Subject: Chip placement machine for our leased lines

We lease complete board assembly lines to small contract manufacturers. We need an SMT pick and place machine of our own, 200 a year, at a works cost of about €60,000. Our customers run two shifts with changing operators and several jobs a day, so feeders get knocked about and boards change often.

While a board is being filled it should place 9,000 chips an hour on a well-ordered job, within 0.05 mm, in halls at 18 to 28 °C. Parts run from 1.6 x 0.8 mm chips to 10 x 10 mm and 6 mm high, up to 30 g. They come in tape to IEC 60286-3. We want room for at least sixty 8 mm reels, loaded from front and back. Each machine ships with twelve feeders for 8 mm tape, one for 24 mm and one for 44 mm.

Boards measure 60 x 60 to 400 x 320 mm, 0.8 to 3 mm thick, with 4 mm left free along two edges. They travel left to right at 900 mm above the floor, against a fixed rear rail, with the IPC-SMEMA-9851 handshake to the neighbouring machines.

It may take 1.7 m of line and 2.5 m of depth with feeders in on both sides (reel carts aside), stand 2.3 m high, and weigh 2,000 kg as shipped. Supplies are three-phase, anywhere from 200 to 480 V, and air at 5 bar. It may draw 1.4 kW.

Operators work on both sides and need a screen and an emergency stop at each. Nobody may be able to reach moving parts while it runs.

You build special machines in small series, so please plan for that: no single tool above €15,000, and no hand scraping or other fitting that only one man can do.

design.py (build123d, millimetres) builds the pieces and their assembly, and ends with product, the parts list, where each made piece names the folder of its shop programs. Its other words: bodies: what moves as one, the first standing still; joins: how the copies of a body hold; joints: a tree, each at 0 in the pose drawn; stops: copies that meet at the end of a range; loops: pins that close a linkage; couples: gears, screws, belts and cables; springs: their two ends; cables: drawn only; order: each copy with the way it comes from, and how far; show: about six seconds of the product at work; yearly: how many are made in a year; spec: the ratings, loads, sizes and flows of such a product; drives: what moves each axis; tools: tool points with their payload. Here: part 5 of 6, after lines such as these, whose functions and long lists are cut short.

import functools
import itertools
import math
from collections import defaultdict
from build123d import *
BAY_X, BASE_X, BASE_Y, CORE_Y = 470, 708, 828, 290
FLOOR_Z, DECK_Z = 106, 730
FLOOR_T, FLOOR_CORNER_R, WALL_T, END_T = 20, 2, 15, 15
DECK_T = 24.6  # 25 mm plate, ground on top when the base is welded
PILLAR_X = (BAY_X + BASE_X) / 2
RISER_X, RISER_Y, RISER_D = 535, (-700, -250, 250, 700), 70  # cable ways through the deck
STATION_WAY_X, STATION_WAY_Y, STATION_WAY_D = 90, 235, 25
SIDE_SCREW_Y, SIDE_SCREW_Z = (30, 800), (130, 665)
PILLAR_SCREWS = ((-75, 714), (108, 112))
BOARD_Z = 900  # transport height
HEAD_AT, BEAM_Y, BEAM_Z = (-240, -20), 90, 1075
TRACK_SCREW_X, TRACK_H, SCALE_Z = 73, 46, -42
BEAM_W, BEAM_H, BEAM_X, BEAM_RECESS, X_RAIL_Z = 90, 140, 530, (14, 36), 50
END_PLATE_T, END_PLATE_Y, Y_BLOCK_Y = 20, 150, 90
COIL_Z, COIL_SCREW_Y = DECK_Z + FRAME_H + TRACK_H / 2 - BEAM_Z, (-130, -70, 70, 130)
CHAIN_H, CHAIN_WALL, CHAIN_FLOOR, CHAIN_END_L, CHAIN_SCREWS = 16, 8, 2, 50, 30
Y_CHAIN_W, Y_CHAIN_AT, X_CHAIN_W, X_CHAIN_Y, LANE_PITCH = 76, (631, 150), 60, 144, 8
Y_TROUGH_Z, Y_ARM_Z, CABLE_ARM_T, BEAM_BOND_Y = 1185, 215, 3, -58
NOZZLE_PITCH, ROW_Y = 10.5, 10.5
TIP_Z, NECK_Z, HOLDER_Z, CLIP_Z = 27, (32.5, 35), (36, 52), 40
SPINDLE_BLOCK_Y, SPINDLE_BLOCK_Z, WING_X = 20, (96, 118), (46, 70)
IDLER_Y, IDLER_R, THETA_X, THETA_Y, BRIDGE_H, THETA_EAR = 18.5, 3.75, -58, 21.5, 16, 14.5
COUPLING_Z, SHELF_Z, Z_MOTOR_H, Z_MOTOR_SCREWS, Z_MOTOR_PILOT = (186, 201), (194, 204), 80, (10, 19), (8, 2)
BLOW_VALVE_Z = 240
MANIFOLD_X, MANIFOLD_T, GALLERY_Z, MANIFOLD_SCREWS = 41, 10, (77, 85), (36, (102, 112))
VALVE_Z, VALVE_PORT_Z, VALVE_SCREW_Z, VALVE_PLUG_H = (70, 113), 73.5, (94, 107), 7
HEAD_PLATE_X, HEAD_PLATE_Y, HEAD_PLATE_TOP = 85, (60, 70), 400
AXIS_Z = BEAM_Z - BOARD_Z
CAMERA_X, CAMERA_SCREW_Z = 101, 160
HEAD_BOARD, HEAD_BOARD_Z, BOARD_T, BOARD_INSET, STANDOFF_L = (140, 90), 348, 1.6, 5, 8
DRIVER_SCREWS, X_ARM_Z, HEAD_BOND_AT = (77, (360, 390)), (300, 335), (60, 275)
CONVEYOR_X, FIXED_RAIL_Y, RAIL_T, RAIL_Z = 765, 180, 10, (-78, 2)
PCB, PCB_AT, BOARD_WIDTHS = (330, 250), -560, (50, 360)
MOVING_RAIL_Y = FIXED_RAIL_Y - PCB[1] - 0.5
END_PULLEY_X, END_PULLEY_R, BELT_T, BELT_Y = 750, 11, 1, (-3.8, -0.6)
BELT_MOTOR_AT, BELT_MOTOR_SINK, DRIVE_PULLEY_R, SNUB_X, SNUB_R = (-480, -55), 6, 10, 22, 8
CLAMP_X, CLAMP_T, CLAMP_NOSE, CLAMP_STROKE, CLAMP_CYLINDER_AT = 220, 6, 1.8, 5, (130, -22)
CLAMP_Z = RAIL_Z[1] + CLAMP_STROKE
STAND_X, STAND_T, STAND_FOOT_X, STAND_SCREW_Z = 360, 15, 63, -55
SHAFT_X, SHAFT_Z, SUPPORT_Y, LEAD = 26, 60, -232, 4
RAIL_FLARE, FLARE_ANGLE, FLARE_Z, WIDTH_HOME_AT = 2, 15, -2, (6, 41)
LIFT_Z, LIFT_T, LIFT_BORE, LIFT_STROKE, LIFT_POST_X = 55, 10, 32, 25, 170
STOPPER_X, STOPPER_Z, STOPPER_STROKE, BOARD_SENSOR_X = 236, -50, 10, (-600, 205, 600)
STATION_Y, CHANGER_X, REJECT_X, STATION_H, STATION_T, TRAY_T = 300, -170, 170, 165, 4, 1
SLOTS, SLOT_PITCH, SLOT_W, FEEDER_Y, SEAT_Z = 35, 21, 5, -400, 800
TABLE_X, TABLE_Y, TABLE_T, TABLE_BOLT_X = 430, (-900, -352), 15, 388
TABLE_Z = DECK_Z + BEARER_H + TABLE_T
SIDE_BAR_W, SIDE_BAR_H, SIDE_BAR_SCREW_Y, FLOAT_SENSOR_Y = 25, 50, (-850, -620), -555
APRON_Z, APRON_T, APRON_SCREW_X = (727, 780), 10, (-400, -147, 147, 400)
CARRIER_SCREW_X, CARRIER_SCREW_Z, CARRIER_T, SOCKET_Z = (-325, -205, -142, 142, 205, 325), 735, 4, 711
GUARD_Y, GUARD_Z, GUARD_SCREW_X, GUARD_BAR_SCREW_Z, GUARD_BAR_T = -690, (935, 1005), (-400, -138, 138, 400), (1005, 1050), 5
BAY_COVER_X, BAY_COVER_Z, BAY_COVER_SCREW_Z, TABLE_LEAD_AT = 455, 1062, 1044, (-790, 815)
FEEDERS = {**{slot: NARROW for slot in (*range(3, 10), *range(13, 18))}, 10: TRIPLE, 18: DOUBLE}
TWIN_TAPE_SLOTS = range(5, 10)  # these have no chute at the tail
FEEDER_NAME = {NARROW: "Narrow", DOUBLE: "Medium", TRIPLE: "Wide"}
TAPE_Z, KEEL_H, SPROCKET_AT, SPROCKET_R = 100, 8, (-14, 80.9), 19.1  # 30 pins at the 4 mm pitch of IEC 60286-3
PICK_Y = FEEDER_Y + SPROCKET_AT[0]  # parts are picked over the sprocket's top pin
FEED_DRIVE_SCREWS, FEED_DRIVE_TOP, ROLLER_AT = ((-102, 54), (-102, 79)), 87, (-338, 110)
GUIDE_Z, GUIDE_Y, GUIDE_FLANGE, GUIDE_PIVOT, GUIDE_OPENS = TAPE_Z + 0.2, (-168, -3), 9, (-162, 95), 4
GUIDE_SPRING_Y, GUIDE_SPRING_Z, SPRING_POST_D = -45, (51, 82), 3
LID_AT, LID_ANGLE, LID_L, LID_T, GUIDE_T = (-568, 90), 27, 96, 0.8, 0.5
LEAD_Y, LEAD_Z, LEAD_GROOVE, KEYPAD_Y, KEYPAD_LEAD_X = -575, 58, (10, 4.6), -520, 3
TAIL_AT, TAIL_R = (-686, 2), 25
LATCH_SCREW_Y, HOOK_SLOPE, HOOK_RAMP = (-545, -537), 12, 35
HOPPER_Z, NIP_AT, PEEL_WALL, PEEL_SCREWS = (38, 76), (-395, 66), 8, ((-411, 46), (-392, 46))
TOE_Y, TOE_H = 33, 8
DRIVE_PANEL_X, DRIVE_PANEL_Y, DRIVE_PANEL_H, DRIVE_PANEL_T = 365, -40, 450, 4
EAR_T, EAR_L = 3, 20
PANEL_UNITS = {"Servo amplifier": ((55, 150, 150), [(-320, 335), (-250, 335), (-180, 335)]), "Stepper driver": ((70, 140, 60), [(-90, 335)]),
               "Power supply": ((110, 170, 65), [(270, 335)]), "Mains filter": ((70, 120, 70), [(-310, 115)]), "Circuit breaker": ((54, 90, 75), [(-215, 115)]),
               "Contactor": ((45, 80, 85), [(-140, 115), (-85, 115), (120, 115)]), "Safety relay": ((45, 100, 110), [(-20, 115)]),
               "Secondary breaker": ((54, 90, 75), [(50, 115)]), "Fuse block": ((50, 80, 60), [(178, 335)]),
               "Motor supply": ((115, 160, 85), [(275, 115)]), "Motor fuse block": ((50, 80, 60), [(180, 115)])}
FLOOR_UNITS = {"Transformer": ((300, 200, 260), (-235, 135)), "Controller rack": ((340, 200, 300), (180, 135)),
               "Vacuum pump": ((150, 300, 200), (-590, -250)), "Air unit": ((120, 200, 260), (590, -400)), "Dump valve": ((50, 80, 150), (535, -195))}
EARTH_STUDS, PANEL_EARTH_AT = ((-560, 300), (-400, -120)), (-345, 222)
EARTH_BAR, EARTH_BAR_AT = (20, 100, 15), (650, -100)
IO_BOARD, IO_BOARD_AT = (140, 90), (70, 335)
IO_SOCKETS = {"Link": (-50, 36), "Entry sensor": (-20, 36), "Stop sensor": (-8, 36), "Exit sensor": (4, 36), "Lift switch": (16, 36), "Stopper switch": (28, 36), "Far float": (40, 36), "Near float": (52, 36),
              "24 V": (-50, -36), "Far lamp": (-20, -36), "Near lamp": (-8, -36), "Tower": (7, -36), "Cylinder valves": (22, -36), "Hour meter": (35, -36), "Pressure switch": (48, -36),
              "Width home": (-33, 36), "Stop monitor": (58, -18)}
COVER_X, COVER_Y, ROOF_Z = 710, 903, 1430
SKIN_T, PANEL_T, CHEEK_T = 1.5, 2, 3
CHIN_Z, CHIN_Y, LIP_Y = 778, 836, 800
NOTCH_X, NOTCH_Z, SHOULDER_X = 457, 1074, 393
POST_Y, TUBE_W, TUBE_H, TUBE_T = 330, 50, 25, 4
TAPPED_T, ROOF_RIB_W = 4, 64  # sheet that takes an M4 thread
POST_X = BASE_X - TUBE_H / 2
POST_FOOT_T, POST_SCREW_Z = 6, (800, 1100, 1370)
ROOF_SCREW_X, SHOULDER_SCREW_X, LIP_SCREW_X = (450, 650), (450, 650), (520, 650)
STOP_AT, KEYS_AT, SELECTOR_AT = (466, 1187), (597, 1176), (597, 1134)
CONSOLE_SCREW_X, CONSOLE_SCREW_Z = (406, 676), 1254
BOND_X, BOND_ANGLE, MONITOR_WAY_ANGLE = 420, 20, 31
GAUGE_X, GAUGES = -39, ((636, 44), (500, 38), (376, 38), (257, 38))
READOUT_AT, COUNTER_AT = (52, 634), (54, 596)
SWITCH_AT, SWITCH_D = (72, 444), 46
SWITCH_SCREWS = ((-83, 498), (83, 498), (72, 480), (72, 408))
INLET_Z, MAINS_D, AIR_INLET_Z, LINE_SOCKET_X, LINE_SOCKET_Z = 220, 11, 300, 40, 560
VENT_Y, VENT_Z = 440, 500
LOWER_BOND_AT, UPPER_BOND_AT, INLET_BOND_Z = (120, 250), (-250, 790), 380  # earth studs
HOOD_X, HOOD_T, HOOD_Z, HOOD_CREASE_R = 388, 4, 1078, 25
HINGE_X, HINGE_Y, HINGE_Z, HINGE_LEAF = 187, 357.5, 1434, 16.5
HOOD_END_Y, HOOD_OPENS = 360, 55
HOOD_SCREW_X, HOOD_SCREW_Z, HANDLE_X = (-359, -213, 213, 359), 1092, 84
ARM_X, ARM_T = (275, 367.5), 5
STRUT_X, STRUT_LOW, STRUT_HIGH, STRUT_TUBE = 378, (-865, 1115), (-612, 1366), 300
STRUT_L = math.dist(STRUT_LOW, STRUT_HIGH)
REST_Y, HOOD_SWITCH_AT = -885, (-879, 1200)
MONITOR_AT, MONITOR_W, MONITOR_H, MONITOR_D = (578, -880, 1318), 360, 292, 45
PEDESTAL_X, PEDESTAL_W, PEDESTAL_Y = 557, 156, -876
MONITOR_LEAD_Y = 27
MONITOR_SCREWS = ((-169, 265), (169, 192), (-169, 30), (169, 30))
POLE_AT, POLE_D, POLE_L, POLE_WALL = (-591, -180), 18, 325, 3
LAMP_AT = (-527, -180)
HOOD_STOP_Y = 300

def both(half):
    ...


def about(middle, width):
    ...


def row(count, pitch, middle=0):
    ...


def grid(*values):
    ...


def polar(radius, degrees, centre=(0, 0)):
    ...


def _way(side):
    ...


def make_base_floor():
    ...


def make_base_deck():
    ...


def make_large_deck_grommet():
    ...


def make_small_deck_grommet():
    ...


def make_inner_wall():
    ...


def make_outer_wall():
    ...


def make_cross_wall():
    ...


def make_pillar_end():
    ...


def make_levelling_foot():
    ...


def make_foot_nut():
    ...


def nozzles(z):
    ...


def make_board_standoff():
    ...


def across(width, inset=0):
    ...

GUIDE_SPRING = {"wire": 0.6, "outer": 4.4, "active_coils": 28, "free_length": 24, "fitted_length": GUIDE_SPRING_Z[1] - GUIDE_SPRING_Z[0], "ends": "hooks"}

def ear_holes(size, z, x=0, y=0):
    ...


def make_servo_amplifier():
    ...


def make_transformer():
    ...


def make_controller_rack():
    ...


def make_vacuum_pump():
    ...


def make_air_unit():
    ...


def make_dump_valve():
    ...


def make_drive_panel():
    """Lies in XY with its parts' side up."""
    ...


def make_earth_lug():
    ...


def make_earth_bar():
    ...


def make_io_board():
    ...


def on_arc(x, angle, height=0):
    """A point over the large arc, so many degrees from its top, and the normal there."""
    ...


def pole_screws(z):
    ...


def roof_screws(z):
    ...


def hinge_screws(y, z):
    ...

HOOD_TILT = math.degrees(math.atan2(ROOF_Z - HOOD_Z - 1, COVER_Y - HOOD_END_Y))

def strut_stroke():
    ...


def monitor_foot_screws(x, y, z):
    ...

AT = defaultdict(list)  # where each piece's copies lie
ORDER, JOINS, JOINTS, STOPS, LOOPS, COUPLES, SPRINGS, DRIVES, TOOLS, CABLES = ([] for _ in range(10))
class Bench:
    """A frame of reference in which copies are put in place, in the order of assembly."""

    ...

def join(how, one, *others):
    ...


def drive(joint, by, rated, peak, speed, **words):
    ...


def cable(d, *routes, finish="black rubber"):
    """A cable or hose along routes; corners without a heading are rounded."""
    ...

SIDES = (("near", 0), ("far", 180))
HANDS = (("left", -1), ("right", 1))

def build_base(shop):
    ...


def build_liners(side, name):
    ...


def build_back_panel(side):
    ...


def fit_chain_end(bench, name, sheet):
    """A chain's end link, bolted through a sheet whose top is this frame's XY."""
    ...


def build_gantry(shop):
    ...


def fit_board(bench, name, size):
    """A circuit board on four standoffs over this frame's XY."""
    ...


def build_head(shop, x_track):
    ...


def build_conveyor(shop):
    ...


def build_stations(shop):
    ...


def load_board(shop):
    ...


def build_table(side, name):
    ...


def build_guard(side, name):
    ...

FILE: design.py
def build_feeder(shop, slot, width, sleeve):  # without its reel: the sprocket would drive the tape, and the nip roller its film
    kind, (left, right), middle = FEEDER_NAME[width], across(width), sum(across(width)) / 2
    feeder = shop.at(row(SLOTS, SLOT_PITCH)[slot - 1], FEEDER_Y, SEAT_Z).group(f"feeder {slot}", "+Z", 0.3, "-Y", 10, "+Z", 17, "-Y", 800)
    shop.steps[-1]["turn"] = {"at": feeder.point(0, TOE_Y - 5, TOE_H / 2), "axis": feeder.way("-X"), "angle": 1.5}  # toe first, then down onto the pin
    frame = feeder.put(f"{kind} feeder frame", "+Z", 10)
    sprocket = feeder.at(right - 15, *SPROCKET_AT).joint(f"feed {slot}", "hinge", "frame", "-X")  # a twin feeder has only its right lane built
    drive(sprocket.body, feeder.step([feeder.at(right - 15).copy("Feed drive"), sprocket.copy("Feed sprocket")], "+X", 30), 0.15, 0.3, 400)
    feeder.screws(3, 12, "+X", [(right - 7.5, y, z) for y, z in FEED_DRIVE_SCREWS])
    nip = feeder.at(left + PEEL_WALL, NIP_AT[0] - 6, NIP_AT[1]).joint(f"peel {slot}", "hinge", "frame", "-X")
    drive(nip.body, feeder.step([feeder.at(left + PEEL_WALL).copy(f"{kind} peel drive"), nip.copy(f"{kind} nip roller")], "+X", width + 5), 0.025, 0.025, 1300)
    feeder.screws(3, 8, "+X", [(left + PEEL_WALL + 2.5, y, z) for y, z in PEEL_SCREWS])
    low, high = ((right - GUIDE_T - GUIDE_SPRING["outer"] / 2, GUIDE_SPRING_Y, z) for z in GUIDE_SPRING_Z)
    feeder.fit("Spring post", "+X", [(right - 5, GUIDE_SPRING_Y, low[2] - SPRING_POST_D / 2)], 20)
    hinge = feeder.at(middle, *GUIDE_PIVOT).joint(f"tape guide {slot}", "hinge", "frame", "+X", (0, GUIDE_OPENS))
    guide = feeder.at(z=GUIDE_Z, body=hinge.body).put(f"{kind} tape guide", "+Z", 90)
    join("press", frame, *feeder.fit("Guide pin", "+X", [(right - 7.7, *GUIDE_PIVOT)], 12), *feeder.fit("Guide pin", "-X", [(left + 7.7, *GUIDE_PIVOT)], 12))
    STOPS.extend({"joint": hinge.body, "at": at, "between": [guide, frame]} for at in (0, GUIDE_OPENS))
    SPRINGS.append({"copy": feeder.at(*low).put("Guide spring", "+X", 20), "from": ["frame", feeder.point(*low)], "to": [hinge.body, feeder.point(*high)]})
    feeder.fit(f"{kind} peel roller", "+X", [(left + 4, *ROLLER_AT)], width + 5)
    join("glue", feeder.at(0, KEYPAD_Y, LID_AT[1]).put("Feeder keypad", "+Z", 40), frame)
    lid = feeder.at(0, *LID_AT, (LID_ANGLE, 0, 0))
    lid.put("Twin hopper lid" if slot in TWIN_TAPE_SLOTS else f"{kind} hopper lid", "+Z", 80)
    lid.screws(3, 6, "+Z", [(middle, -10, GUIDE_T)], "Button")
    if slot not in TWIN_TAPE_SLOTS:
        feeder.put(f"{kind} tape chute", "-Y", 100)
        feeder.screws(3, 6, "-Y", [(middle, TAIL_AT[0] - LID_T, -38)], "Button")
    join("snap", feeder.put("Feeder latch", "-Z", 100), sleeve)
    feeder.screws(3, 8, "-Z", grid(0, LATCH_SCREW_Y, -KEEL_H - LID_T))
    socket = shop.at(row(SLOTS, SLOT_PITCH)[slot - 1], TABLE_Y[0] - APRON_T - CARRIER_T, SOCKET_Z)
    join("snap", socket.put("Feeder plug", "-Y", 14, "-Z", 60), f"Feeder socket block-{(slot + 6) // 7}")
    x = left + LEAD_GROOVE[1] / 2
    cable(3, feeder.route((KEYPAD_LEAD_X, KEYPAD_Y - 2, LID_AT[1]), (KEYPAD_LEAD_X, KEYPAD_Y - 1.5, LEAD_Z), (x, KEYPAD_Y - 1.5, LEAD_Z), (x, KEYPAD_Y - 9, LEAD_Z, "-Y"), (x, LEAD_Y, LEAD_Z), (x, LEAD_Y, -85, "-Z"), (x / 2, -563, -96, "+Y")),
          socket.route((0, -30, 0, "+Y")))
    trunk = [(KEYPAD_LEAD_X, KEYPAD_Y + 2, LID_AT[1]), (KEYPAD_LEAD_X, KEYPAD_Y + 1.5, LEAD_Z), (x, KEYPAD_Y + 1.5, LEAD_Z), (x, KEYPAD_Y + 9, LEAD_Z, "+Y")]
    cable(3, feeder.route(*trunk, (x, -160, LEAD_Z), (right - 2.3, -142, LEAD_Z), (right - 2.3, -110, LEAD_Z + 2), (right - 6, -94, LEAD_Z + 8)))
    cable(3, feeder.route(*trunk, (x, -376, LEAD_Z), (left + PEEL_WALL, -376, LEAD_Z)))


def earth_stud(bench, *way):
    bench.put("Earth lug", "+Z", 150, *way)
    bench.screws(4, 8, "+Z", [(0, 0, 1.5)], "Button", way=("+Z", 140, *way))


def earth_lug(bench):
    bench.put("Earth lug", "+Z", 15)
    bench.screws(4, 8, "+Z", [(0, 0, 1.5)], "Button")


def build_electrics(shop):
    floor = shop.at(z=FLOOR_Z)
    for x, y in EARTH_STUDS:
        earth_stud(floor.at(x, y), "+Y", -y, "-X", 500)
    for _, turn in SIDES:
        bar = floor.at(turn=turn).at(*EARTH_BAR_AT)
        bar.put("Earth bar", "+Z", 100, "+X", 200)
        bar.screws(8, 20, "+Z", ear_holes(EARTH_BAR, EAR_T), way=("+Z", 100, "+X", 200))
    for name, (size, (x, y)) in FLOOR_UNITS.items():
        way = ("+Y", 800) if abs(x) < BAY_X else ("+Y", -y, "+X" if x > 0 else "-X", 300)
        floor.at(x, y).put(name, "+Z", 100, *way)
        floor.screws(8, 20, "+Z", ear_holes(size, EAR_T, x, y), way=("+Z", 400, *way))
    panel = floor.facing("-Y", (0, DRIVE_PANEL_Y, 0)).group("drive panel", "+Y", 50, "+Z", 900)
    panel.put("Drive panel", "+Z", 10)
    earth_stud(panel.at(*PANEL_EARTH_AT))
    fit_board(panel.at(*IO_BOARD_AT), "IO board", IO_BOARD)
    for name, (size, places) in PANEL_UNITS.items():
        panel.fit(name, "+Z", [(*at, 0) for at in places], 170)
        panel.screws(4, 8, "+Z", [p for at in places for p in ear_holes(size, EAR_T, *at)], "Button")
    floor.screws(8, 20, "+Z", grid(row(3, 300), DRIVE_PANEL_Y + 28, DRIVE_PANEL_T), way=("+Z", 350, "+Y", 900))


def cover_screws(bench, side, points, length=8):
    bench.fit("Cup washer", side, points, 10)
    bench.screws(4, length, side, [tuple(Vector(p) + _way(side) * 1.5) for p in points], "Button")


def earth_bond(bench, side, point, sheet):
    """A cover's own earth stud: the screw from outside, lug and nut inside."""
    cover_screws(bench, side, [point], 12)
    inside = bench.facing(tuple(-_way(side)), tuple(Vector(point) - _way(side) * sheet))
    inside.put("Earth lug", "+Z", 15)
    inside.at(z=1.5).put("Nut M4", "+Z", 15)


def clip_in(bench, panel, side, point, *parts):
    place = bench.facing(side, point)
    join("snap", place.step([place.copy(part) for part in parts], "+Z", 60)[0], panel)


def nut_in(bench, side, point, *parts):
    place = bench.facing(side, point)
    place.step([place.copy(part) for part in parts], "+Z", 60)
    place.fit("Ring nut", "-Z", [(0, 0, -SKIN_T)], 50)


def build_portal(side, name):
    portal = side.at(y=-POST_Y).group(f"{name} portal", "+Z", 700)
    bar = portal.at(z=ROOF_Z - SKIN_T - TUBE_H / 2).put("Roof bar", "+Z", 30)
    for turn in (0, 180):
        post = join("weld", portal.at(turn=turn).at(POST_X).put("Cover post", "-Z", 30), bar)
        join("weld", portal.at(turn=turn).at(POST_X, 0, DECK_Z).put("Post foot", "-Z", 30), post)
    side.screws(6, 16, "+Z", grid(both(POST_X), about(-POST_Y, 84), DECK_Z + POST_FOOT_T))


def build_pillar_panels(side, name):
    face = -BASE_Y - END_T
    for hand, s in HANDS:
        pillar = side.at(s * PILLAR_X, face)
        aside = pillar.group(f"{name} {hand} pillar panel", "-Y", 300)
        if s < 0:
            panel, switch = aside.put("Switch panel", "-Y", 30), (SWITCH_AT[0], -SKIN_T, SWITCH_AT[1])
            if name == "near":
                clip_in(aside, panel, "-Y", switch, "Hole plug")
            else:
                aside.facing("-Y", switch).put("Main switch", "-Z", 60)
            aside.screws(5, 10, "-Y", [(x, -SKIN_T, z) for x, z in SWITCH_SCREWS], "Button")
            nuts = [(x, 0, z) for x, z in SWITCH_SCREWS]
            if name == "far":
                aside.fit("Large earth lug", "+Y", nuts[:1], 20)
                nuts = [(nuts[0][0], 1.5, nuts[0][2]), nuts[1]]
            aside.fit("Nut M5", "+Y", nuts, 20)
        elif name == "near":
            panel = aside.put("Gauge panel", "-Y", 30)
            for k, (z, _) in enumerate(GAUGES):
                gauge = "Line gauge" if k else "Supply gauge"
                clip_in(aside, panel, "-Y", (GAUGE_X, -SKIN_T, z), gauge, gauge + " dial")
            for (x, z), meter in ((READOUT_AT, "Pressure switch"), (COUNTER_AT, "Hour meter")):
                clip_in(aside, panel, "-Y", (x, -SKIN_T, z), meter)
        else:
            panel = aside.put("Inlet panel", "-Y", 30)
            clip_in(aside, panel, "-Y", (0, -SKIN_T, INLET_Z), "Mains bushing")
            nut_in(aside, "-Y", (0, -SKIN_T, AIR_INLET_Z), "Air inlet")
            for x in both(LINE_SOCKET_X):  # to the machines before and after it in the line
                nut_in(aside, "-Y", (x, -SKIN_T, LINE_SOCKET_Z), "Line socket")
            earth_bond(aside, "-Y", (0, -SKIN_T, INLET_BOND_Z), SKIN_T)
        cover_screws(pillar, "-Y", [(s * x, -SKIN_T, z) for x, z in PILLAR_SCREWS])


def build_console(aside, skin):
    pedestal = join("weld", aside.at(PEDESTAL_X).put("Monitor pedestal", "+Z", 200), skin)
    for s in both(1):
        join("weld", aside.at(PEDESTAL_X + s * (PEDESTAL_W - SKIN_T) / 2).put("Pedestal gusset", "+X" if s > 0 else "-X", 200), pedestal)
    join("snap", aside.at(PEDESTAL_X, MONITOR_AT[1] + MONITOR_LEAD_Y, MONITOR_AT[2]).put("Cable grommet", "+Z", 150), pedestal)
    aside.at(0, SKIN_T - COVER_Y, CONSOLE_SCREW_Z).put("Console stiffener", "+Y", 600)
    cover_screws(aside, "-Y", grid(CONSOLE_SCREW_X, -COVER_Y, CONSOLE_SCREW_Z))
    spot, normal = on_arc(BOND_X, BOND_ANGLE)
    earth_bond(aside, normal, spot, SKIN_T + 0.01)
    spot, normal = on_arc(PEDESTAL_X, MONITOR_WAY_ANGLE, -SKIN_T)
    clip_in(aside, skin, tuple(-Vector(normal)), spot, "Shoulder grommet")
    join("glue", aside.at(KEYS_AT[0], -COVER_Y, KEYS_AT[1]).put("Key panel", "-Y", 30), skin)
    nut_in(aside, "-Y", (STOP_AT[0], -COVER_Y, STOP_AT[1]), "Stop button collar", "Stop button")
    nut_in(aside, "-Y", (SELECTOR_AT[0], -COVER_Y, SELECTOR_AT[1]), "Servo switch")


def build_shoulders(side, name):
    rests = []
    for hand, s in HANDS:
        inward, outward, turn = "-X" if s > 0 else "+X", "+X" if s > 0 else "-X", 0 if s > 0 else 180
        aside = side.group(f"{name} {hand} shoulder", "-Y", 900)
        skin = aside.put("Console shoulder" if s > 0 else "Plain shoulder", "+Z", 30)
        cheek = join("weld", aside.at(s * (SHOULDER_X + CHEEK_T / 2)).put("Inner cheek", inward, 30), skin)  # TIG, stitched and dressed
        join("weld", aside.fit("Strut boss", inward, [(s * SHOULDER_X, *STRUT_LOW)], 20)[0], cheek)
        join("weld", aside.at(s * (NOTCH_X + SKIN_T / 2)).put("Shoulder return", "+Y", 600), skin)
        join("weld", aside.at(s * (COVER_X - PANEL_T / 2)).put("Outer cheek", outward, 30), skin)
        if s > 0:
            build_console(aside, skin)
        else:
            aside.at(s * SHOULDER_X, *HOOD_SWITCH_AT, turn=turn).put("Hood switch", "-X", 30)
            aside.screws(4, 20, inward, grid(s * (SHOULDER_X - 13), HOOD_SWITCH_AT[0], about(HOOD_SWITCH_AT[1], 22)), "Button")
            aside.fit("Nut M4", outward, grid(s * (SHOULDER_X + CHEEK_T), HOOD_SWITCH_AT[0], about(HOOD_SWITCH_AT[1], 22)), 15)
        rests.append(aside.at(s * SHOULDER_X, REST_Y, HOOD_Z - 6, turn).put("Hood rest", "-X", 30))
        aside.screws(4, 12, outward, grid(s * (SHOULDER_X + CHEEK_T), about(REST_Y, 18), HOOD_Z - 6))
        side.screws(4, 8, "+Z", grid([s * x for x in LIP_SCREW_X], -LIP_Y - 12, DECK_Z + SKIN_T) + grid([s * x for x in SHOULDER_SCREW_X], -POST_Y - 13, ROOF_Z), "Button")
        cover_screws(side, outward, grid(s * COVER_X, -POST_Y - 13, POST_SCREW_Z))
    return rests


def build_monitor(side, name):
    monitor = side.at(*MONITOR_AT)
    case = monitor.group(f"{name} monitor case", "+Z", 200)
    bezel = case.put("Monitor bezel", "-Y", 30)
    join("weld", case.put("Monitor floor", "-Z", 30), bezel)
    join("weld", case.at(z=MONITOR_H - SKIN_T).put("Monitor top", "+Z", 30), bezel)
    for x, z in MONITOR_SCREWS:
        join("weld", case.at(x, MONITOR_D - SKIN_T, z).put("Monitor lug", "+Y", 30), bezel)
    monitor.screws(4, 8, "+Z", monitor_foot_screws(PEDESTAL_X - MONITOR_AT[0], 0, TAPPED_T), way=("+Z", 60, "+Y", 80, "+Z", 300))
    back = monitor.group(f"{name} monitor back", "+Y", 3, "+Z", 20, "+Y", 40, "+Z", 300)
    back.at(0, MONITOR_D - SKIN_T, 0, (90, 180, 0)).put("Monitor back", "+Z", 30)
    back.put("Touch panel", "-Y", 30)
    back.screws(4, 8, "+Y", grid(both(37.5), MONITOR_D, about(100, 75)), "Button")
    monitor.screws(4, 8, "+Y", [(x, MONITOR_D, z) for x, z in MONITOR_SCREWS], "Button")


def build_roof(shop):
    top = shop.at(z=ROOF_Z)
    aside = top.group("roof", "+Z", 300)
    roof = aside.put("Roof", "+Z", 30)
    ribs = [join("weld", aside.at(x, 0, -SKIN_T).put("Roof rib", "-Z", 30), roof) for x in row(3, POLE_AT[0])]
    for _, turn in SIDES:
        side = aside.at(turn=turn)
        side.at(y=-HOOD_STOP_Y).put("Hood stop", "+Z", 60)
        side.screws(4, 8, "+Z", grid(both(120), 18 - HOOD_STOP_Y, PANEL_T), "Button")
        side.fit("Nut M4", "-Z", grid(both(120), 18 - HOOD_STOP_Y, -SKIN_T), 15)
        nut_in(side, "+Z", (*LAMP_AT, 0), "Table lamp")
    pole = aside.at(*POLE_AT)
    join("press", ribs[-1], *pole.fit("Roof grommet", "-Z", [(0, 0, -SKIN_T - TAPPED_T)], 30))
    pole.put("Pole flange", "+Z", 60)
    pole.screws(4, 12, "+Z", pole_screws(4), "Button")
    pole.put("Tower pole", "+Z", 60)
    pole.screws(4, 5, "+X", [(POLE_D / 2 + 5, 0, 11)], "Set")
    tower = pole.at(z=POLE_L)
    tower.step([tower.copy("Signal tower"), *(tower.at(z=160 + 34 * k).copy(f"{colour} tier") for k, colour in enumerate(("Green", "Amber", "Red")))], "+Z", 40)
    tower.screws(4, 5, "-Y", [(0, -POLE_D / 2 - 5, -9)], "Set", dry=True)
    top.screws(4, 8, "+Z", roof_screws(0), "Button")


def build_hood(side, name, rests):
    body = f"{name} hood"
    side.at(0, -HINGE_Y, HINGE_Z).joint(body, "hinge", "frame", "-X", (0, HOOD_OPENS), holds_by="hand")  # its weight keeps it shut, its two gas springs keep it open
    hood = side.at(body=body).group(body, "+Z", 400)
    sill = hood.at(0, HOOD_T - COVER_Y, HOOD_Z).put("Hood sill", "-Y", 30)
    arms = [join("weld", hood.at(s * x).put("Hood arm", "+Z", 400), sill) for s in both(1) for x in ARM_X]
    join("weld", hood.at(z=ROOF_Z - HOOD_T).put("Hood hinge bar", "+Y", 30), *arms)
    join("glue", hood.at(-ARM_X[1] - ARM_T / 2, *HOOD_SWITCH_AT, 180).put("Switch actuator", "+X", 30), arms[1])
    hood.at(0, -COVER_Y, HOOD_Z + 1, (HOOD_TILT, 0, 0)).put("Hood", "+Z", 200)
    hood.fit("Hood spacer", "-Y", grid(HOOD_SCREW_X + both(HANDLE_X), HOOD_T - COVER_Y, HOOD_SCREW_Z), 20)
    hood.fit("Hood spacer", "+Z", hinge_screws(-HINGE_Y - HINGE_LEAF, ROOF_Z - HOOD_T), 20)
    hood.fit("Finishing washer", "-Y", grid(HOOD_SCREW_X, -COVER_Y, HOOD_SCREW_Z), 20)
    hood.screws(5, 10, "-Y", grid(HOOD_SCREW_X, -COVER_Y - 1, HOOD_SCREW_Z), "Button")
    hood.at(0, -COVER_Y, HOOD_SCREW_Z).put("Hood handle", "-Y", 30)
    hood.screws(5, 16, "+Y", grid(both(HANDLE_X), HOOD_T + ARM_T - COVER_Y, HOOD_SCREW_Z))
    STOPS.append({"joint": body, "at": 0, "between": [sill, rests[0]]})
    for x in both(HINGE_X):
        hinge = hood.at(x, -HINGE_Y, HINGE_Z)
        hinge.step([hinge.copy("Hinge moving leaf"), hinge.at(body="frame").copy("Hinge fixed leaf")], "+Z", 30)
    hood.screws(4, 12, "+Z", hinge_screws(-HINGE_Y - HINGE_LEAF, ROOF_Z + 2), "Button")
    side.screws(4, 8, "+Z", hinge_screws(HINGE_LEAF - HINGE_Y, ROOF_Z + 2), "Button")
    lean = -math.degrees(math.atan2(STRUT_HIGH[0] - STRUT_LOW[0], STRUT_HIGH[1] - STRUT_LOW[1]))
    under_the_sill = (0, -1, -1), 500
    for hand, s in HANDS:
        inward, outward = ("-X", "+X")[::s]
        rod = side.at(s * STRUT_X, *STRUT_LOW, (lean + 180, 0, 0)).joint(f"{name} {hand} gas spring rod", "hinge", "frame", "+X", (-1, 15))  # rod down, so that the oil damps the end of the stroke
        tube = rod.at(z=-STRUT_L).joint(f"{name} {hand} gas spring", "slide", rod.body, "-Z", (0, strut_stroke()))
        STOPS.append({"joint": body, "at": HOOD_OPENS, "between": side.step([tube.copy("Gas spring tube"), rod.copy("Gas spring rod")], "-Z", 22, inward, 50, "-Z", 30, *under_the_sill)})
        side.step([side.facing(outward, (s * (ARM_X[1] + ARM_T / 2), *STRUT_HIGH), body).copy("Shoulder screw")], outward, 30, "-Z", 120, inward, 90, *under_the_sill)
        side.step([side.facing(inward, (s * (SHOULDER_X - 7), *STRUT_LOW)).copy("Shoulder screw")], inward, 40, "-Z", 120, "-Y", 200)
        LOOPS.append({"between": [tube.body, body], "at": tube.point(0, 0, 0), "axis": side.way("+X")})
    side.put("Bay cover", "-Y", 250)
    side.screws(4, 8, "-Y", grid(GUARD_SCREW_X, GUARD_Y - PANEL_T, BAY_COVER_SCREW_Z), "Button")


def build_side_panels(side, name):
    for k, turn in enumerate((0, 180)):
        aside = side.group(f"{name} lower side panel {k + 1}", "+X", 100)
        aside.at(BASE_X + PANEL_T / 2, turn=turn).put("Lower side panel", "+Z", 30)
        earth_bond(aside, "+X", (COVER_X, -LOWER_BOND_AT[0] if turn else LOWER_BOND_AT[0], LOWER_BOND_AT[1]), PANEL_T)
        if not turn:  # the other panel's slots let the air in
            aside.at(BASE_X, VENT_Y, VENT_Z).put("Cabinet fan", "-X", 30)
            aside.screws(4, 12, "+X", grid(COVER_X, about(VENT_Y, 105), about(VENT_Z, 105)), "Button")
    cover_screws(side, "+X", grid(COVER_X, [s * y for y in SIDE_SCREW_Y for s in both(1)], SIDE_SCREW_Z))
    aside = side.group(f"{name} conveyor side panel", "+X", 100)
    aside.at(BASE_X + PANEL_T / 2).put("Conveyor side panel", "+X", 30)
    earth_bond(aside, "+X", (COVER_X, *UPPER_BOND_AT), PANEL_T)
    cover_screws(side, "+X", grid(COVER_X, both(POST_Y - 13), POST_SCREW_Z))


GREY_CABLE, AIR_HOSE, EARTH_WIRE = "#9b9a94 plastic", "#2a62c8 plastic", "#7fae2a plastic"


def terminal(name, copy=0, up=1, dx=0):
    """The upper or lower terminals of a unit on the drive panel."""
    (_, length, height), places = PANEL_UNITS[name]
    return places[copy][0] + dx, DRIVE_PANEL_Y - height, FLOOR_Z + places[copy][1] + up * (length / 2 - 20)


def from_panel(spot, y, z=None):
    """Out of a terminal to the plane y, and up or down to the height z."""
    return [spot, (spot[0], y, spot[2]), *([(spot[0], y, z)] if z else [])]


def io_socket(name, dx=0):
    x, up = IO_SOCKETS[name]
    return IO_BOARD_AT[0] + x + dx, DRIVE_PANEL_Y - STANDOFF_L - BOARD_T, FLOOR_Z + IO_BOARD_AT[1] + up


def from_rack(x, y, z):
    return [(x, y, FLOOR_Z + FLOOR_UNITS["Controller rack"][0][2]), (x, y, z)]


def lay_supply(shop):
    inlet, switch, top = BASE_Y + END_T, PILLAR_X - SWITCH_AT[0], FLOOR_Z + FLOOR_UNITS["Transformer"][0][2]
    cable(MAINS_D, shop.route((-PILLAR_X, inlet + 300, 6), (-PILLAR_X, inlet + 90, 6), (-PILLAR_X, inlet + 90, INLET_Z), (-PILLAR_X, 200, INLET_Z), (-PILLAR_X, 200, 480),
                         (switch + 10, 200, 480), (switch + 10, 600, 480), (switch + 10, 700, SWITCH_AT[1] + 15), (switch + 10, inlet - 68, SWITCH_AT[1] + 15)))
    cable(10, shop.route(*from_panel(terminal("Circuit breaker"), -210, 310), (switch - 8, -210, 310), (switch - 8, 500, 310), (switch - 8, 700, SWITCH_AT[1] - 15), (switch - 8, inlet - 68, SWITCH_AT[1] - 15)))
    links = [(8, terminal("Circuit breaker", up=-1), terminal("Mains filter", up=-1), -150), (8, terminal("Contactor", 0, -1), terminal("Contactor", 1, -1), -160),
             (4, terminal("Safety relay", up=-1), terminal("Contactor", 1, -1, 16), -175), (4, terminal("Safety relay", up=-1, dx=-6), terminal("Contactor", 0, -1, 16), -185),
             *((6, terminal("Contactor", 1, dx=10 * k - 10), terminal("Servo amplifier", k, -1), -225 - 8 * k) for k in range(3)),
             (8, terminal("Secondary breaker", up=-1), terminal("Contactor"), -200), (6, terminal("Secondary breaker", up=-1, dx=16), terminal("Power supply", up=-1, dx=40), -195),
             (7, terminal("Power supply", up=-1), terminal("Fuse block", up=-1, dx=18), -135), (9, terminal("Motor fuse block", up=-1), terminal("Contactor", 2, -1, 12), -165),
             (6, terminal("Contactor", 1, dx=18), terminal("Motor supply", up=-1), -205), (10, terminal("Motor supply", dx=-20), terminal("Motor fuse block"), -175),
             (4, terminal("Safety relay", dx=18), io_socket("Stop monitor"), -170), (4, terminal("Safety relay", dx=-18), terminal("Servo amplifier", 2, -1, 18), -215),
             (4, terminal("Fuse block", dx=-20), terminal("Stepper driver", dx=16), -145), (4, terminal("Stepper driver", dx=16), terminal("Servo amplifier", 2, dx=-18), -205),
             *((4, terminal("Servo amplifier", k, up, -18 * up), terminal("Servo amplifier", k + 1, up, -18 * up), -205) for k in range(2) for up in both(1)),
             (5, terminal("Contactor", 2, dx=-12), terminal("Stepper driver", up=-1), -160), (4, terminal("Safety relay", up=-1, dx=3), terminal("Contactor", 2, -1, -16), -180),
             (4, terminal("Fuse block", up=-1, dx=-18), io_socket("24 V"), -125), (4, terminal("Fuse block", up=-1, dx=-6), terminal("Safety relay", up=-1, dx=6), -168)]
    for d, start, end, y in links:
        cable(d, shop.route(*from_panel(start, y), *from_panel(end, y)[::-1]))
    for spot, y in ((terminal("Mains filter", dx=-25), -255), (terminal("Secondary breaker"), -170)):
        cable(8, shop.route(*from_panel(spot, y, 665), (min(spot[0], -140), 135, 665), (min(spot[0], -140), 135, top)))
    (ex, ey), (px, py) = ((x + 16, y) for x, y in EARTH_STUDS)
    lug_z, (lx, ly, lz) = FLOOR_Z + 2.6, (PANEL_EARTH_AT[0] + 16, DRIVE_PANEL_Y - 2.6, FLOOR_Z + PANEL_EARTH_AT[1])
    cable(3.5, shop.route((-PILLAR_X, ey, INLET_Z), (ex + 20, ey, INLET_Z), (ex + 20, ey, lug_z), (ex, ey, lug_z)), finish=EARTH_WIRE)
    cable(3.5, shop.route((px, py, lug_z), (px + 20, py, lug_z), (px + 20, py, lz), (lx + 20, py, lz), (lx + 20, ly, lz), (lx, ly, lz)), finish=EARTH_WIRE)
    cable(6, shop.route(*from_panel(terminal("Fuse block", dx=20), -135, 575), *from_rack(310, 60, 575)[::-1]))
    for k, spot in enumerate([*(terminal("Servo amplifier", k, dx=18) for k in range(3)), terminal("Stepper driver", dx=28), io_socket("Link")]):
        cable(4, shop.route(*from_panel(spot, -212, 566), (spot[0], 50 + 8 * k, 566), *from_rack(70 + 10 * k, 50 + 8 * k, 566)[::-1]), finish=GREY_CABLE)
    cable(7, shop.route(*from_panel(terminal("Secondary breaker", up=-1, dx=-16), -218, 345), (-560, -218, 345), (-560, -150, 345), (-560, -150, FLOOR_Z + 200)))
    cable(9.5, shop.route((-PILLAR_X, inlet + 60, AIR_INLET_Z), (-PILLAR_X, 260, AIR_INLET_Z), (-PILLAR_X, 260, 520), (-PILLAR_X, 180, 520), (590, 180, 520), (590, 180, 276), (590, -300, 276)), finish=AIR_HOSE)
    for k, (x, z) in enumerate([*((GAUGE_X, z) for z, _ in GAUGES), (READOUT_AT[0] - 8, READOUT_AT[1])]):
        cable(4, shop.route((572 + 10 * k, -500, 280), (572 + 10 * k, -620, 280), (PILLAR_X + x, -740, z), (PILLAR_X + x, 34 - inlet, z)), finish=AIR_HOSE)
    for k, (meter, (x, z)) in enumerate((("Pressure switch", READOUT_AT), ("Hour meter", COUNTER_AT))):
        cable(4, shop.route(*from_panel(io_socket(meter), -150 - 6 * k), (PILLAR_X + x, -150 - 6 * k, 405), (PILLAR_X + x, -700, z), (PILLAR_X + x, 33 - inlet, z)))
    cable(4, shop.route(*from_panel(io_socket("Cylinder valves"), -140, 250), (590, -140, 250), (590, -300, 250)))
    (_, length, height), (x, y) = FLOOR_UNITS["Dump valve"]
    cable(4, shop.route(*from_panel(terminal("Safety relay", up=-1, dx=18), y - length / 4, 320), (x, y - length / 4, 320), (x, y - length / 4, FLOOR_Z + height)))
    for k in range(2):  # from the regulator, and back to the cylinder valves
        cable(8, shop.route((x + 25, y - 20 + 30 * k, FLOOR_Z + 70), (590 + 20 * k, y - 20 + 30 * k, FLOOR_Z + 70), (590 + 20 * k, -250, 262), (590 + 20 * k, -300, 262)), finish=AIR_HOSE)
    for k, x in enumerate(about(-PILLAR_X, 2 * LINE_SOCKET_X)):
        cable(5, shop.route(*from_rack(30 + 12 * k, 205 + 10 * k, LINE_SOCKET_Z), (x, 205 + 10 * k, LINE_SOCKET_Z), (x, inlet - 21, LINE_SOCKET_Z)), finish=GREY_CABLE)
    for s in both(1):
        cable(3, shop.route(*from_panel(terminal("Fuse block", dx=10 * s), -125, 590), (s * 660, -125, 590), (s * 660, s * VENT_Y, 590), (s * (BASE_X - 12), s * VENT_Y, 590), (s * (BASE_X - 12), s * VENT_Y, VENT_Z + 60)))


def lay_earth_wires(shop):
    """Consoles, side panels and the two pillar panels that carry mains parts each have their own wire to an earth bar."""
    (x, y), top, end = EARTH_BAR_AT, FLOOR_Z + EARTH_BAR[2], BASE_Y + END_T - 2.6
    (ly, lz), (uy, uz), lug_x = LOWER_BOND_AT, UPPER_BOND_AT, BASE_X - 2.6
    for (_, turn), (px, pz) in zip(SIDES, ((PILLAR_X - SWITCH_SCREWS[0][0], SWITCH_SCREWS[0][1]), (PILLAR_X, INLET_BOND_Z))):
        s = -1 if turn else 1
        wires = [[on_arc(BOND_X + 16, BOND_ANGLE, -4.1)[0], on_arc(BOND_X + 90, BOND_ANGLE, -8)[0], (RISER_X - 20, -800, 1250), (RISER_X - 20, -800, 950), (RISER_X, RISER_Y[0], 860), (RISER_X, RISER_Y[0], 420)],
                 [(lug_x, uy + 16, uz), (lug_x, uy + 36, uz), (RISER_X, RISER_Y[1], uz), (RISER_X, RISER_Y[1], 440)],
                 *([(lug_x, v + 16, lz), (lug_x, v + 40, lz), (x + 20, v + 40, lz)] for v in both(ly)),
                 [(px - 16 * s, s * end, pz), (px - 40 * s, s * end, pz), (px - 40 * s, s * 780, pz), (x + 15, s * 700, 400)]]
        for wire, v in zip(wires, row(6, 15, y)):
            cable(3.5, shop.at(turn=turn).route(*wire, (x, v, wire[-1][2]), (x, v, top)), finish=EARTH_WIRE)


def lay_bands(shop):
    """Cables and hoses side by side: up the right frame, through the Y chain, along the beam and through the X chain."""
    beam, head, middle = shop.at(body="Y"), shop.at(*HEAD_AT, BOARD_Z, body="X"), BEAM_Y + BEAM_W / 2
    (chain_x, chain_y), y_bend, x_bend, half = Y_CHAIN_AT, -130, -120, CHAIN_END_L / 2
    low, high, floor, arm = (z + CHAIN_H / 2 + 0.5 for z in (Y_TROUGH_Z + PANEL_T, BEAM_Z + Y_ARM_Z, BEAM_Z + BEAM_H / 2 + SKIN_T, X_ARM_Z[1]))
    for x, y in zip(about(chain_x, Y_CHAIN_W + CHAIN_WALL), about(X_CHAIN_Y, X_CHAIN_W + CHAIN_WALL)):  # between its end links each chain is drawn as its two side bands
        cable(10, shop.route((x, chain_y - half, low, "-Y"), (x, y_bend, low, "-Y")), beam.route((x, y_bend, high, "+Y"), (x, middle - half, high, "+Y")), finish="black plastic")
        cable(10, beam.route((-half, y, floor, "-X"), (HEAD_AT[0] + x_bend, y, floor, "-X")), head.route(*((u, y - HEAD_AT[1], arm, "+X") for u in (x_bend, -half))), finish="black plastic")
    lines = [(7, "black rubber", from_panel(terminal("Servo amplifier", k), -222, 575 + 9 * k)) for k in range(3)]
    lines += [(8, GREY_CABLE, from_panel(terminal("Contactor", 2, dx=12), -200, 602)), (6, GREY_CABLE, from_rack(330, 150, 611)),
              (6, AIR_HOSE, [(-600, -130, FLOOR_Z + 200), (-600, -130, 620)]), (6, AIR_HOSE, [(610, -300, 295), (610, -100, 295), (610, -100, 640)]), (5, GREY_CABLE, from_rack(330, 180, 596)),
              (3.5, EARTH_WIRE, [(EARTH_BAR_AT[0], row(6, 15, EARTH_BAR_AT[1])[-1], z) for z in (FLOOR_Z + EARTH_BAR[2], 630)])]
    for k, (d, finish, start) in enumerate(lines):
        (_, y0, z0), (ux, uy), lane, rise = start[-1], polar(22, 90 - 26 * k, (RISER_X, RISER_Y[2])), chain_x + LANE_PITCH * (4 - k), 284 - 10 * k
        way = [shop.route(*start, (ux, y0, z0), (ux, uy, z0), (ux, uy, 800), (696, rise, 900), (696, rise, 1260), (lane, rise, 1260), (lane, rise, low), (lane, y_bend, low, "-Y")),
               beam.route((lane, y_bend, high, "+Y"))]
        turn_y, coil_top = middle + 110 - LANE_PITCH * k, BEAM_Z + COIL_Z + 15
        across_y = X_CHAIN_Y + (X_CHAIN_W / 2 + CHAIN_WALL + 5 if k == 1 else LANE_PITCH * (5 - k))  # the left coil's cable lies beside the X chain
        if k == 0:
            cable(d, *way, beam.route((lane, turn_y, high), (570, turn_y, high), (570, turn_y, coil_top)))
            continue
        way.append(beam.route((lane, turn_y, high), (500, turn_y, high), (500, across_y, high - 60)))
        if finish == EARTH_WIRE:  # to the beam's lug, and from there on to the head's
            lug = beam.route(*((x, middle + BEAM_BOND_Y + y, BEAM_Z + 79) for x, y in ((BEAM_X - 8, 30), (BEAM_X - 2.6, 16))))
            cable(d, *way, lug, finish=finish)
            way = [lug[::-1]]
        way.append(beam.route((500, across_y, floor)))
        if k in (1, 2, 3):
            way.append(beam.route((290 - 30 * k, across_y, floor, "-X"), (190 - 25 * k, across_y, floor + 75 - 10 * k, "-X"), (90 - 20 * k, across_y, floor, "-X")))
        if k == 1:
            cable(d, *way, beam.route((-470, across_y, floor), (-520, across_y, coil_top + 45), (-570, across_y, coil_top + 45), (-570, across_y, coil_top)))
            continue
        y, x = across_y - HEAD_AT[1], 95 - 9 * k
        way += [beam.route((HEAD_AT[0] + x_bend, across_y, floor, "-X")), head.route((x_bend, y, arm, "+X"))]
        ends = {2: [(100, y, arm), (100, 97, arm), (100, 97, 275), (100, 88, 250), (100, 88, AXIS_Z), (80, 90, AXIS_Z)],
                3: [(x, y, arm), (x, y, 372), (x, HEAD_PLATE_Y[1] + 70, 372)],
                4: [(CAMERA_X + 8, y, arm), (CAMERA_X + 8, 55, arm - 30), (CAMERA_X + 8, 55, CAMERA_SCREW_Z + 18)],
                7: [(x + 8, y, arm), (x + 8, 125, arm - 6), (x + 8, 125, DRIVER_SCREWS[1][0] - 7)],
                8: [(92, y, arm), (92, HEAD_PLATE_Y[1] + 2.6, HEAD_BOND_AT[1]), (HEAD_BOND_AT[0] + 16, HEAD_PLATE_Y[1] + 2.6, HEAD_BOND_AT[1])]}
        if k in ends:
            cable(d, *way, head.route(*ends[k]), finish=finish)
            continue
        z, out, gallery = 275 + 12 * (k - 5), 76 + 8 * (k - 5), GALLERY_Z[6 - k]
        trunk = [(x, y, arm), (x, 110, z), (22, 95, z), (22, 90 - 8 * k, z), (22, 90 - 8 * k, z - 35), (out, 90 - 8 * k, z - 35), (out, 0, 200), (out, 0, 140)]
        if k == 6:  # the blow-off air passes its valve
            cable(d, *way, head.route(*trunk[:2], (0, 95, 280), (0, 48, 280), (0, 48, BLOW_VALVE_Z + 15)), finish=finish)
            way, trunk = [], [(16, 48, BLOW_VALVE_Z - 10), (out, 48, BLOW_VALVE_Z - 10), *trunk[-2:]]
        for s in both(1):  # a tee feeds both rows
            branch = [(out, s * (SPINDLE_BLOCK_Y + MANIFOLD_T / 2), gallery), (MANIFOLD_X + 7, s * (SPINDLE_BLOCK_Y + MANIFOLD_T / 2), gallery)]
            cable(d, *(way if s < 0 else []), head.route(*trunk[0 if s < 0 else -1:], *branch), finish=finish)
    for x, y in ((1, middle + Y_BLOCK_Y), (-1, middle - Y_BLOCK_Y)):
        cable(4, beam.route((x * 558, y + x * 18, BEAM_Z + SCALE_Z), (x * 558, y + x * 76, BEAM_Z + SCALE_Z), (x * 558, y + x * 76, BEAM_Z + COIL_Z), (x * 558, y + x * 60, BEAM_Z + COIL_Z)))
    cable(4, head.route((18, 90, 253), (88, 88, 253), (88, 88, AXIS_Z + 20), (80, 88, AXIS_Z + 20)))

def lay_head_leads(shop):
    head, top, driver = shop.at(*HEAD_AT, BOARD_Z, body="X"), SHELF_Z[1] + Z_MOTOR_H, DRIVER_SCREWS[1][0] - 7
    socket_y, socket_z = HEAD_PLATE_Y[0] - STANDOFF_L - BOARD_T, HEAD_BOARD_Z - HEAD_BOARD[1] / 2 + 9
    for x, y, _ in nozzles(0):
        z, out = top + (9 if y < 0 else 5.5), math.copysign(36, x) + x
        cable(3, head.route((x + 3, 2.6 * y, top), (x + NOZZLE_PITCH / 2, 2.6 * y, z), (x + NOZZLE_PITCH / 2, 40, z), (x, 52, z), (x, 85, z), (out, 100 + y / 2, z), (out, 100 + y / 2, driver)))
    for s in both(1):
        x = s * THETA_X
        cable(3, head.route((x, -s * THETA_Y, 187), (x, -s * THETA_Y, 250), (-s * 28, 46, 271), (-s * 28, 84, 271), (-s * 74, 84, 300), (-s * 74, 84, driver)))
        valve_y = s * (SPINDLE_BLOCK_Y + MANIFOLD_T + 12)
        for k, vx in enumerate(row(6, NOZZLE_PITCH)):
            lane = s * (43 + 3.2 * k)
            cable(3, head.route((s * vx, valve_y, VALVE_Z[1] + VALVE_PLUG_H), (s * vx, valve_y, 150 - 4 * k), (lane, valve_y, 165 - 4 * k), (lane, valve_y, 240), (lane + 14 * s, 25, 270),
                                  (lane + 14 * s, 25, socket_z), (lane - 10 * s, socket_y, socket_z)), finish=GREY_CABLE)
        cable(3, head.route((s * 48, 0, 66), (s * 48, 0, 76), (s * 73, -14, 76), (s * 73, -14, 360), (s * 60, socket_y, 360)), finish=GREY_CABLE)
    cable(3, head.route((-10, 43, BLOW_VALVE_Z + 15), (-10, 38, 280), (0, 36, socket_z), (0, socket_y, socket_z)), finish=GREY_CABLE)
    cable(4, head.route((-45, socket_y, 384), (-45, 30, 384), (-45, 30, 416), (-45, 76, 416), (-45, 76, 397)))
    cable(3, head.route((-59, socket_y, 328), (-59, 18, 328), (-59, 18, 412), (-59, 76, 412), (-59, 76, 397)))


def lay_machine_leads(shop):
    rail, (x, z) = shop.at(body="rail width"), BELT_MOTOR_AT
    under, over = DECK_Z - DECK_T - 20, DECK_Z + 20

    def through_deck(start, sx, sy, k):
        hole = polar(6, 72 * k, (sx * STATION_WAY_X, sy * STATION_WAY_Y))
        return [*start, (*hole, start[-1][2]), (*hole, over)]
    steppers = [from_panel(terminal("Stepper driver", dx=dx), -130, under) for dx in (-24, -10, 4)]
    cable(5, shop.route(*through_deck(steppers[0], -1, 1, 0), (x, 250, over), (x, 220, over + 30), (x, 220, BOARD_Z + z - 21)))
    cable(5, shop.route(*through_deck(steppers[1], -1, -1, 0), (-STAND_X - SHAFT_X, SUPPORT_Y - 30, over - 5), (-STAND_X - SHAFT_X, SUPPORT_Y - 30, DECK_Z + SHAFT_Z - 21)))
    cable(5, shop.route(*through_deck(steppers[2], 1, -1, 0), (-x, -255, over), (-x, 90, over, "+Y")),
          rail.route((-x, 90, over + 50, "-Y"), (-x, MOVING_RAIL_Y - 40, over + 50), (-x, MOVING_RAIL_Y - 40, BOARD_Z + z - 21)))
    for s in both(1):
        cable(5, shop.route(*through_deck(from_rack(200 + 10 * s, 100, under), 1, s, 2), (80, s * STATION_Y, over), (32, s * STATION_Y, over)), finish=GREY_CABLE)
    entry, stop, leave = ([(u, 172, over), (u, 172, BOARD_Z - 56)] for u in BOARD_SENSOR_X)
    stopper_foot = BOARD_Z + STOPPER_Z - 24
    for socket, sx, k, end in (("Entry sensor", -1, 3, [(-260, 172, over), *entry]), ("Stop sensor", 1, 3, stop), ("Exit sensor", 1, 0, [(260, 172, over), *leave]),
                               ("Lift switch", -1, 4, [(-60, 10, over), (-22.5, 10, over)]), ("Stopper switch", 1, 4, [(STOPPER_X - 7, 176, over), (STOPPER_X - 7, 176, stopper_foot)])):
        cable(3, shop.route(*through_deck(from_panel(io_socket(socket), -90, under - 10), sx, 1, k), *end))
    home_x, home_z = WIDTH_HOME_AT[0] - STAND_X, DECK_Z + WIDTH_HOME_AT[1]
    cable(3, shop.route(*through_deck(from_panel(io_socket("Width home"), -90, under - 10), -1, -1, 2), (home_x + 30, SUPPORT_Y - 20, home_z), (home_x, SUPPORT_Y - 20, home_z), (home_x, SUPPORT_Y, home_z)))
    port, port_z, tee = CLAMP_CYLINDER_AT[0] + 11, BOARD_Z + CLAMP_CYLINDER_AT[1] - 8, (200, -255, over + 8)
    fixed_y, moving_y = FIXED_RAIL_Y + RAIL_T + 10, MOVING_RAIL_Y - RAIL_T - 10
    cable(4, shop.route(tee, (270, -300, over + 8), (440, -300, over + 8), (440, 90, over + 8, "+Y")),
          rail.route((440, 90, over + 50, "-Y"), (440, moving_y, over + 50), (440, moving_y, port_z), (port, moving_y, port_z)), finish=AIR_HOSE)
    for bench, y in ((shop, fixed_y), (rail, moving_y)):
        cable(4, bench.route((port - 22, y, port_z), (22 - port, y, port_z)), finish=AIR_HOSE)
    for k, end in ((0, [(60, -10, over - 5), (22.5, -10, over - 5)]), (1, [(STOPPER_X, -200, over), (STOPPER_X, FIXED_RAIL_Y - 10, over), (STOPPER_X, FIXED_RAIL_Y - 10, stopper_foot)]),
                   (3, [tee, (tee[0], fixed_y, tee[2]), (tee[0], fixed_y, port_z), (port, fixed_y, port_z)])):
        start = [(570 + 6 * k, -300, 295), (570 + 6 * k, -190, 295), (570 + 6 * k, -190, 550 + 6 * k), (400, -190, 550 + 6 * k), (400, -190, under - 30 + 6 * k)]
        cable(4, shop.route(*through_deck(start, 1, -1, 3 + k), *end), finish=AIR_HOSE)

    for (name, turn), s in zip(SIDES, (1, -1)):
        side = shop.at(turn=turn)

        def riser(start, hand, k):
            """From the core into a pillar, and up through the deck."""
            (ux, uy), (_, y0, z0) = polar(20, 60 * k, (s * hand * RISER_X, s * RISER_Y[0])), start[-1]
            return shop.route(*start, (ux, y0, z0), (ux, uy, z0), (ux, uy, 800 + 8 * k))
        relay = [from_panel(terminal("Safety relay", dx=3 * s + dx), -180 + 5 * s, 330 + dx) for dx in both(5)]
        cable(5, riser(relay[0], 1, 0), side.route((STOP_AT[0] + 30, -810, 1000), (STOP_AT[0], -810, STOP_AT[1]), (STOP_AT[0], 45 - COVER_Y, STOP_AT[1])))
        cable(4, riser(relay[1], -1, 0), side.route((-490, -815, 1090), (-350, -815, 1090), (-350, -830, 1200), (-385, -835, 1200), (-385, HOOD_SWITCH_AT[0] + 13, 1200)))
        for k, (px, depth, pz) in enumerate(((KEYS_AT[0], 10, KEYS_AT[1] + 20), (SELECTOR_AT[0], 42, SELECTOR_AT[1])), 1):
            cable(4, riser(from_rack(230 + 12 * k, 110 + 8 * s, 440 + 8 * k), 1, k), side.route((540, -820, 950), (px, -820, pz), (px, depth - COVER_Y, pz)), finish=GREY_CABLE)
        cable(6, riser(from_rack(280, 110 + 8 * s, 465), 1, 3), side.route((520, -810, 950), (PEDESTAL_X, -835, 1220), (PEDESTAL_X, -853, 1270), (PEDESTAL_X, -853, MONITOR_AT[2] + 52)), finish=GREY_CABLE)
        reset = from_panel(terminal("Safety relay", dx=13 * s), -190 + 3 * s, 342)
        cable(4, riser(reset, 1, 0.5), side.route((530, -820, 950), (SELECTOR_AT[0] - 6, -820, SELECTOR_AT[1]), (SELECTOR_AT[0] - 6, 42 - COVER_Y, SELECTOR_AT[1])))
        for k, start, z in ((4, from_rack(295, 110 + 8 * s, 500), 3), (4.5, from_panel(terminal("Contactor", 2, dx=3 * s), -190 + 4 * s, 360), -3)):  # the table's bus, and its motors' supply
            y, z = TABLE_LEAD_AT[0], TABLE_LEAD_AT[1] + z
            cable(6, riser(start, 1, k), side.route((510, y, z), (438, y, z), (444, TABLE_Y[0] + 8, z)))
        for hand in both(1):
            cable(3, riser(from_panel(io_socket(f"{name.title()} float", 2 * hand), -80 + 4 * s, 610), hand, 5),
                  side.route((hand * 490, -490, 835), (hand * 440, -490, 835), (hand * 440, FLOAT_SENSOR_Y, 845), (hand * (TABLE_X - 4.5), FLOAT_SENSOR_Y, 845)))
        plug = TABLE_X - SIDE_BAR_W / 2 + 25
        cable(6, side.route((plug, TABLE_Y[0] - 16, TABLE_Z + SIDE_BAR_H - 38, "-Z"), (432, -905, 640, (-0.2, 0.1, -1)), (416, -880, 470, "-Z"), (452, -890, 318, (1, -0.6, 0)),
                            (444, -935, 480, (-0.1, -0.2, 1)), (410, -965, 660, (-0.2, -0.1, 1)), (386, TABLE_Y[0] - APRON_T - 35, SOCKET_Z - 5, "+Y")))
        bus_y, bus_z = TABLE_Y[0] - APRON_T - CARRIER_T - 5, SOCKET_Z - 11
        taps = [(386, bus_z - 3), *((u + d, bus_z) for u in row(5, 7 * SLOT_PITCH)[::-1] for d in (60, -60))]
        for (u, low), (v, high) in zip(taps[::2], taps[1::2]):  # the feeder bus, from block to block
            cable(3, side.route((u, bus_y, low), (u, bus_y, bus_z - 14), (v, bus_y, bus_z - 14), (v, bus_y, high)))
        ends = [(*LAMP_AT, ROOF_Z - 30)] + ([(*POLE_AT, ROOF_Z + POLE_L)] if name == "near" else [])
        for k, end in enumerate(ends):
            start, y = from_panel(io_socket("Tower" if k else f"{name.title()} lamp"), -198 - 6 * k, 345 + 6 * k), RISER_Y[1] + 10 * k
            cable(4, shop.route(*start, (-s * (RISER_X - 20), *start[-1][1:])),
                  side.route((20 - RISER_X, y, start[-1][2]), (20 - RISER_X, y, 860), (-696, y + 45, 960), (-696, y + 45, 1375), (*end[:2], 1375), end))


def lay_cables(shop):  # ducts, clips and ties are left off
    lay_supply(shop)
    lay_earth_wires(shop)
    lay_bands(shop)
    lay_head_leads(shop)
    lay_machine_leads(shop)


def build_machine():
    shop = Bench(ORDER)
    sides = [(shop.at(turn=turn), name) for name, turn in SIDES]
    build_base(shop)
    build_electrics(shop)
    build_conveyor(shop)
    build_stations(shop)
    for side, name in sides:
        build_back_panel(side)
        build_liners(side, name)
    sleeves = [build_table(side, name) for side, name in sides]
    build_head(shop, build_gantry(shop))
    for side, name in sides:
        build_guard(side, name)
        build_portal(side, name)
        build_pillar_panels(side, name)
    trough = shop.at(z=Y_TROUGH_Z).group("Y trough", "-Y", 1400)
    trough.at(POST_X - TUBE_H / 2).put("Y cable trough", "+Z", 10)
    fit_chain_end(trough.at(*Y_CHAIN_AT, PANEL_T, 90), "Y chain end", PANEL_T)
    shop.screws(4, 8, "-X", grid(POST_X - TUBE_H / 2 - PANEL_T, both(POST_Y), Y_TROUGH_Z + 22), "Button")
    build_roof(shop)
    for side, name in sides:
        rests = build_shoulders(side, name)
        build_monitor(side, name)
        build_hood(side, name, rests)
    for side, name in sides:
        build_side_panels(side, name)
    for slot, width in sorted(FEEDERS.items()):
        build_feeder(shop, slot, width, sleeves[0][slot - 1])
    load_board(shop)
    lay_cables(shop)


def work_cycle():
    """A board runs in; the head picks at the feeders, crosses the camera, turns its parts and sets them down."""
    def over(x, y):
        return {"X": x - HEAD_AT[0], "Y": y + ROW_Y - HEAD_AT[1]}

    def dip(numbers, height):
        return [{"move": {f"Z {n}": depth for n in numbers}, "seconds": 0.2} for depth in (TIP_Z - height, 0)]

    def feed(pockets):
        return {f"{joint} {slot}": math.degrees(4 * pockets / radius) for joint, radius in (("feed", SPROCKET_R), ("peel", 6)) for slot in (14, 15, 16)}

    def clamps(travel):
        return {"fixed clamp": travel, "moving clamp": travel}
    on_tape, on_board = SEAT_Z + TAPE_Z + 0.9 - BOARD_Z, BOARD_T + 0.5
    run = STOPPER_X - 3 - PCB[0] / 2 - PCB_AT
    turns = math.degrees(run / (DRIVE_PULLEY_R + BELT_T / 2))
    lanes = row(SLOTS, SLOT_PITCH)[14] + 3.4
    return [{"move": {"near hood": HOOD_OPENS, "stopper": STOPPER_STROKE}, "seconds": 0.7},
            {"move": {"board": run, "fixed belt": -turns, "moving belt": turns, **over(lanes + NOZZLE_PITCH / 2, PICK_Y)}, "seconds": 1.2},
            {"move": {"board lift": LIFT_STROKE, **clamps(CLAMP_Z - CLAMP_NOSE - BOARD_T), **feed(1)}, "seconds": 0.3},
            *dip((2, 4, 6), on_tape),
            {"move": {**over(lanes + NOZZLE_PITCH / 2, PICK_Y - 2 * ROW_Y), **feed(2)}, "seconds": 0.2},
            *dip((7, 9, 11), on_tape),
            {"move": over(0, -STATION_Y - ROW_Y), "seconds": 0.4},
            {"move": {**over(190, 40), "rotation 1": 90, "rotation 7": -90}, "seconds": 0.7},
            *dip((2, 4, 6), on_board),
            {"move": {**over(-40, 80), "rotation 1": 0, "rotation 7": 180}, "seconds": 0.5},
            *dip((7, 9, 11), on_board),
            {"move": {"X": 0, "Y": 0, "rotation 7": 0, "board lift": 0, "stopper": 0, **clamps(0)}, "seconds": 0.6},
            {"move": {"near hood": 0}, "seconds": 0.5}]


if __name__ == "__main__":
    build_machine()
    assembly = Compound(children=[
        AT["Base floor"][0] * make_base_floor(),  # Base floor-1
        *[at * make_inner_wall() for at in AT["Inner wall"]],  # Inner wall
        *[at * make_cross_wall() for at in AT["Cross wall"]],  # Cross wall
        *[at * make_outer_wall() for at in AT["Outer wall"]],  # Outer wall
        AT["Base deck"][0] * make_base_deck(),  # Base deck-1
        *[at * make_pillar_end() for at in AT["Pillar end"]],  # Pillar end
        *[at * make_levelling_foot() for at in AT["Levelling foot"]],  # Levelling foot
        *[at * make_foot_nut() for at in AT["Foot nut"]],  # Foot nut
        *[at * make_large_deck_grommet() for at in AT["Large deck grommet"]],  # Large deck grommet
        *[at * make_small_deck_grommet() for at in AT["Small deck grommet"]],  # Small deck grommet
        *[at * make_earth_lug() for at in AT["Earth lug"]],  # Earth lug
        *[at * make_earth_bar() for at in AT["Earth bar"]],  # Earth bar
        AT["Transformer"][0] * make_transformer(),  # Transformer-1
        AT["Controller rack"][0] * make_controller_rack(),  # Controller rack-1
        AT["Vacuum pump"][0] * make_vacuum_pump(),  # Vacuum pump-1
        AT["Air unit"][0] * make_air_unit(),  # Air unit-1
        AT["Dump valve"][0] * make_dump_valve(),  # Dump valve-1
        AT["Drive panel"][0] * make_drive_panel(),  # Drive panel-1
        *[at * make_board_standoff() for at in AT["Board standoff"]],  # Board standoff
        AT["IO board"][0] * make_io_board(),  # IO board-1
        *[at * make_servo_amplifier() for at in AT["Servo amplifier"]],  # Servo amplifier
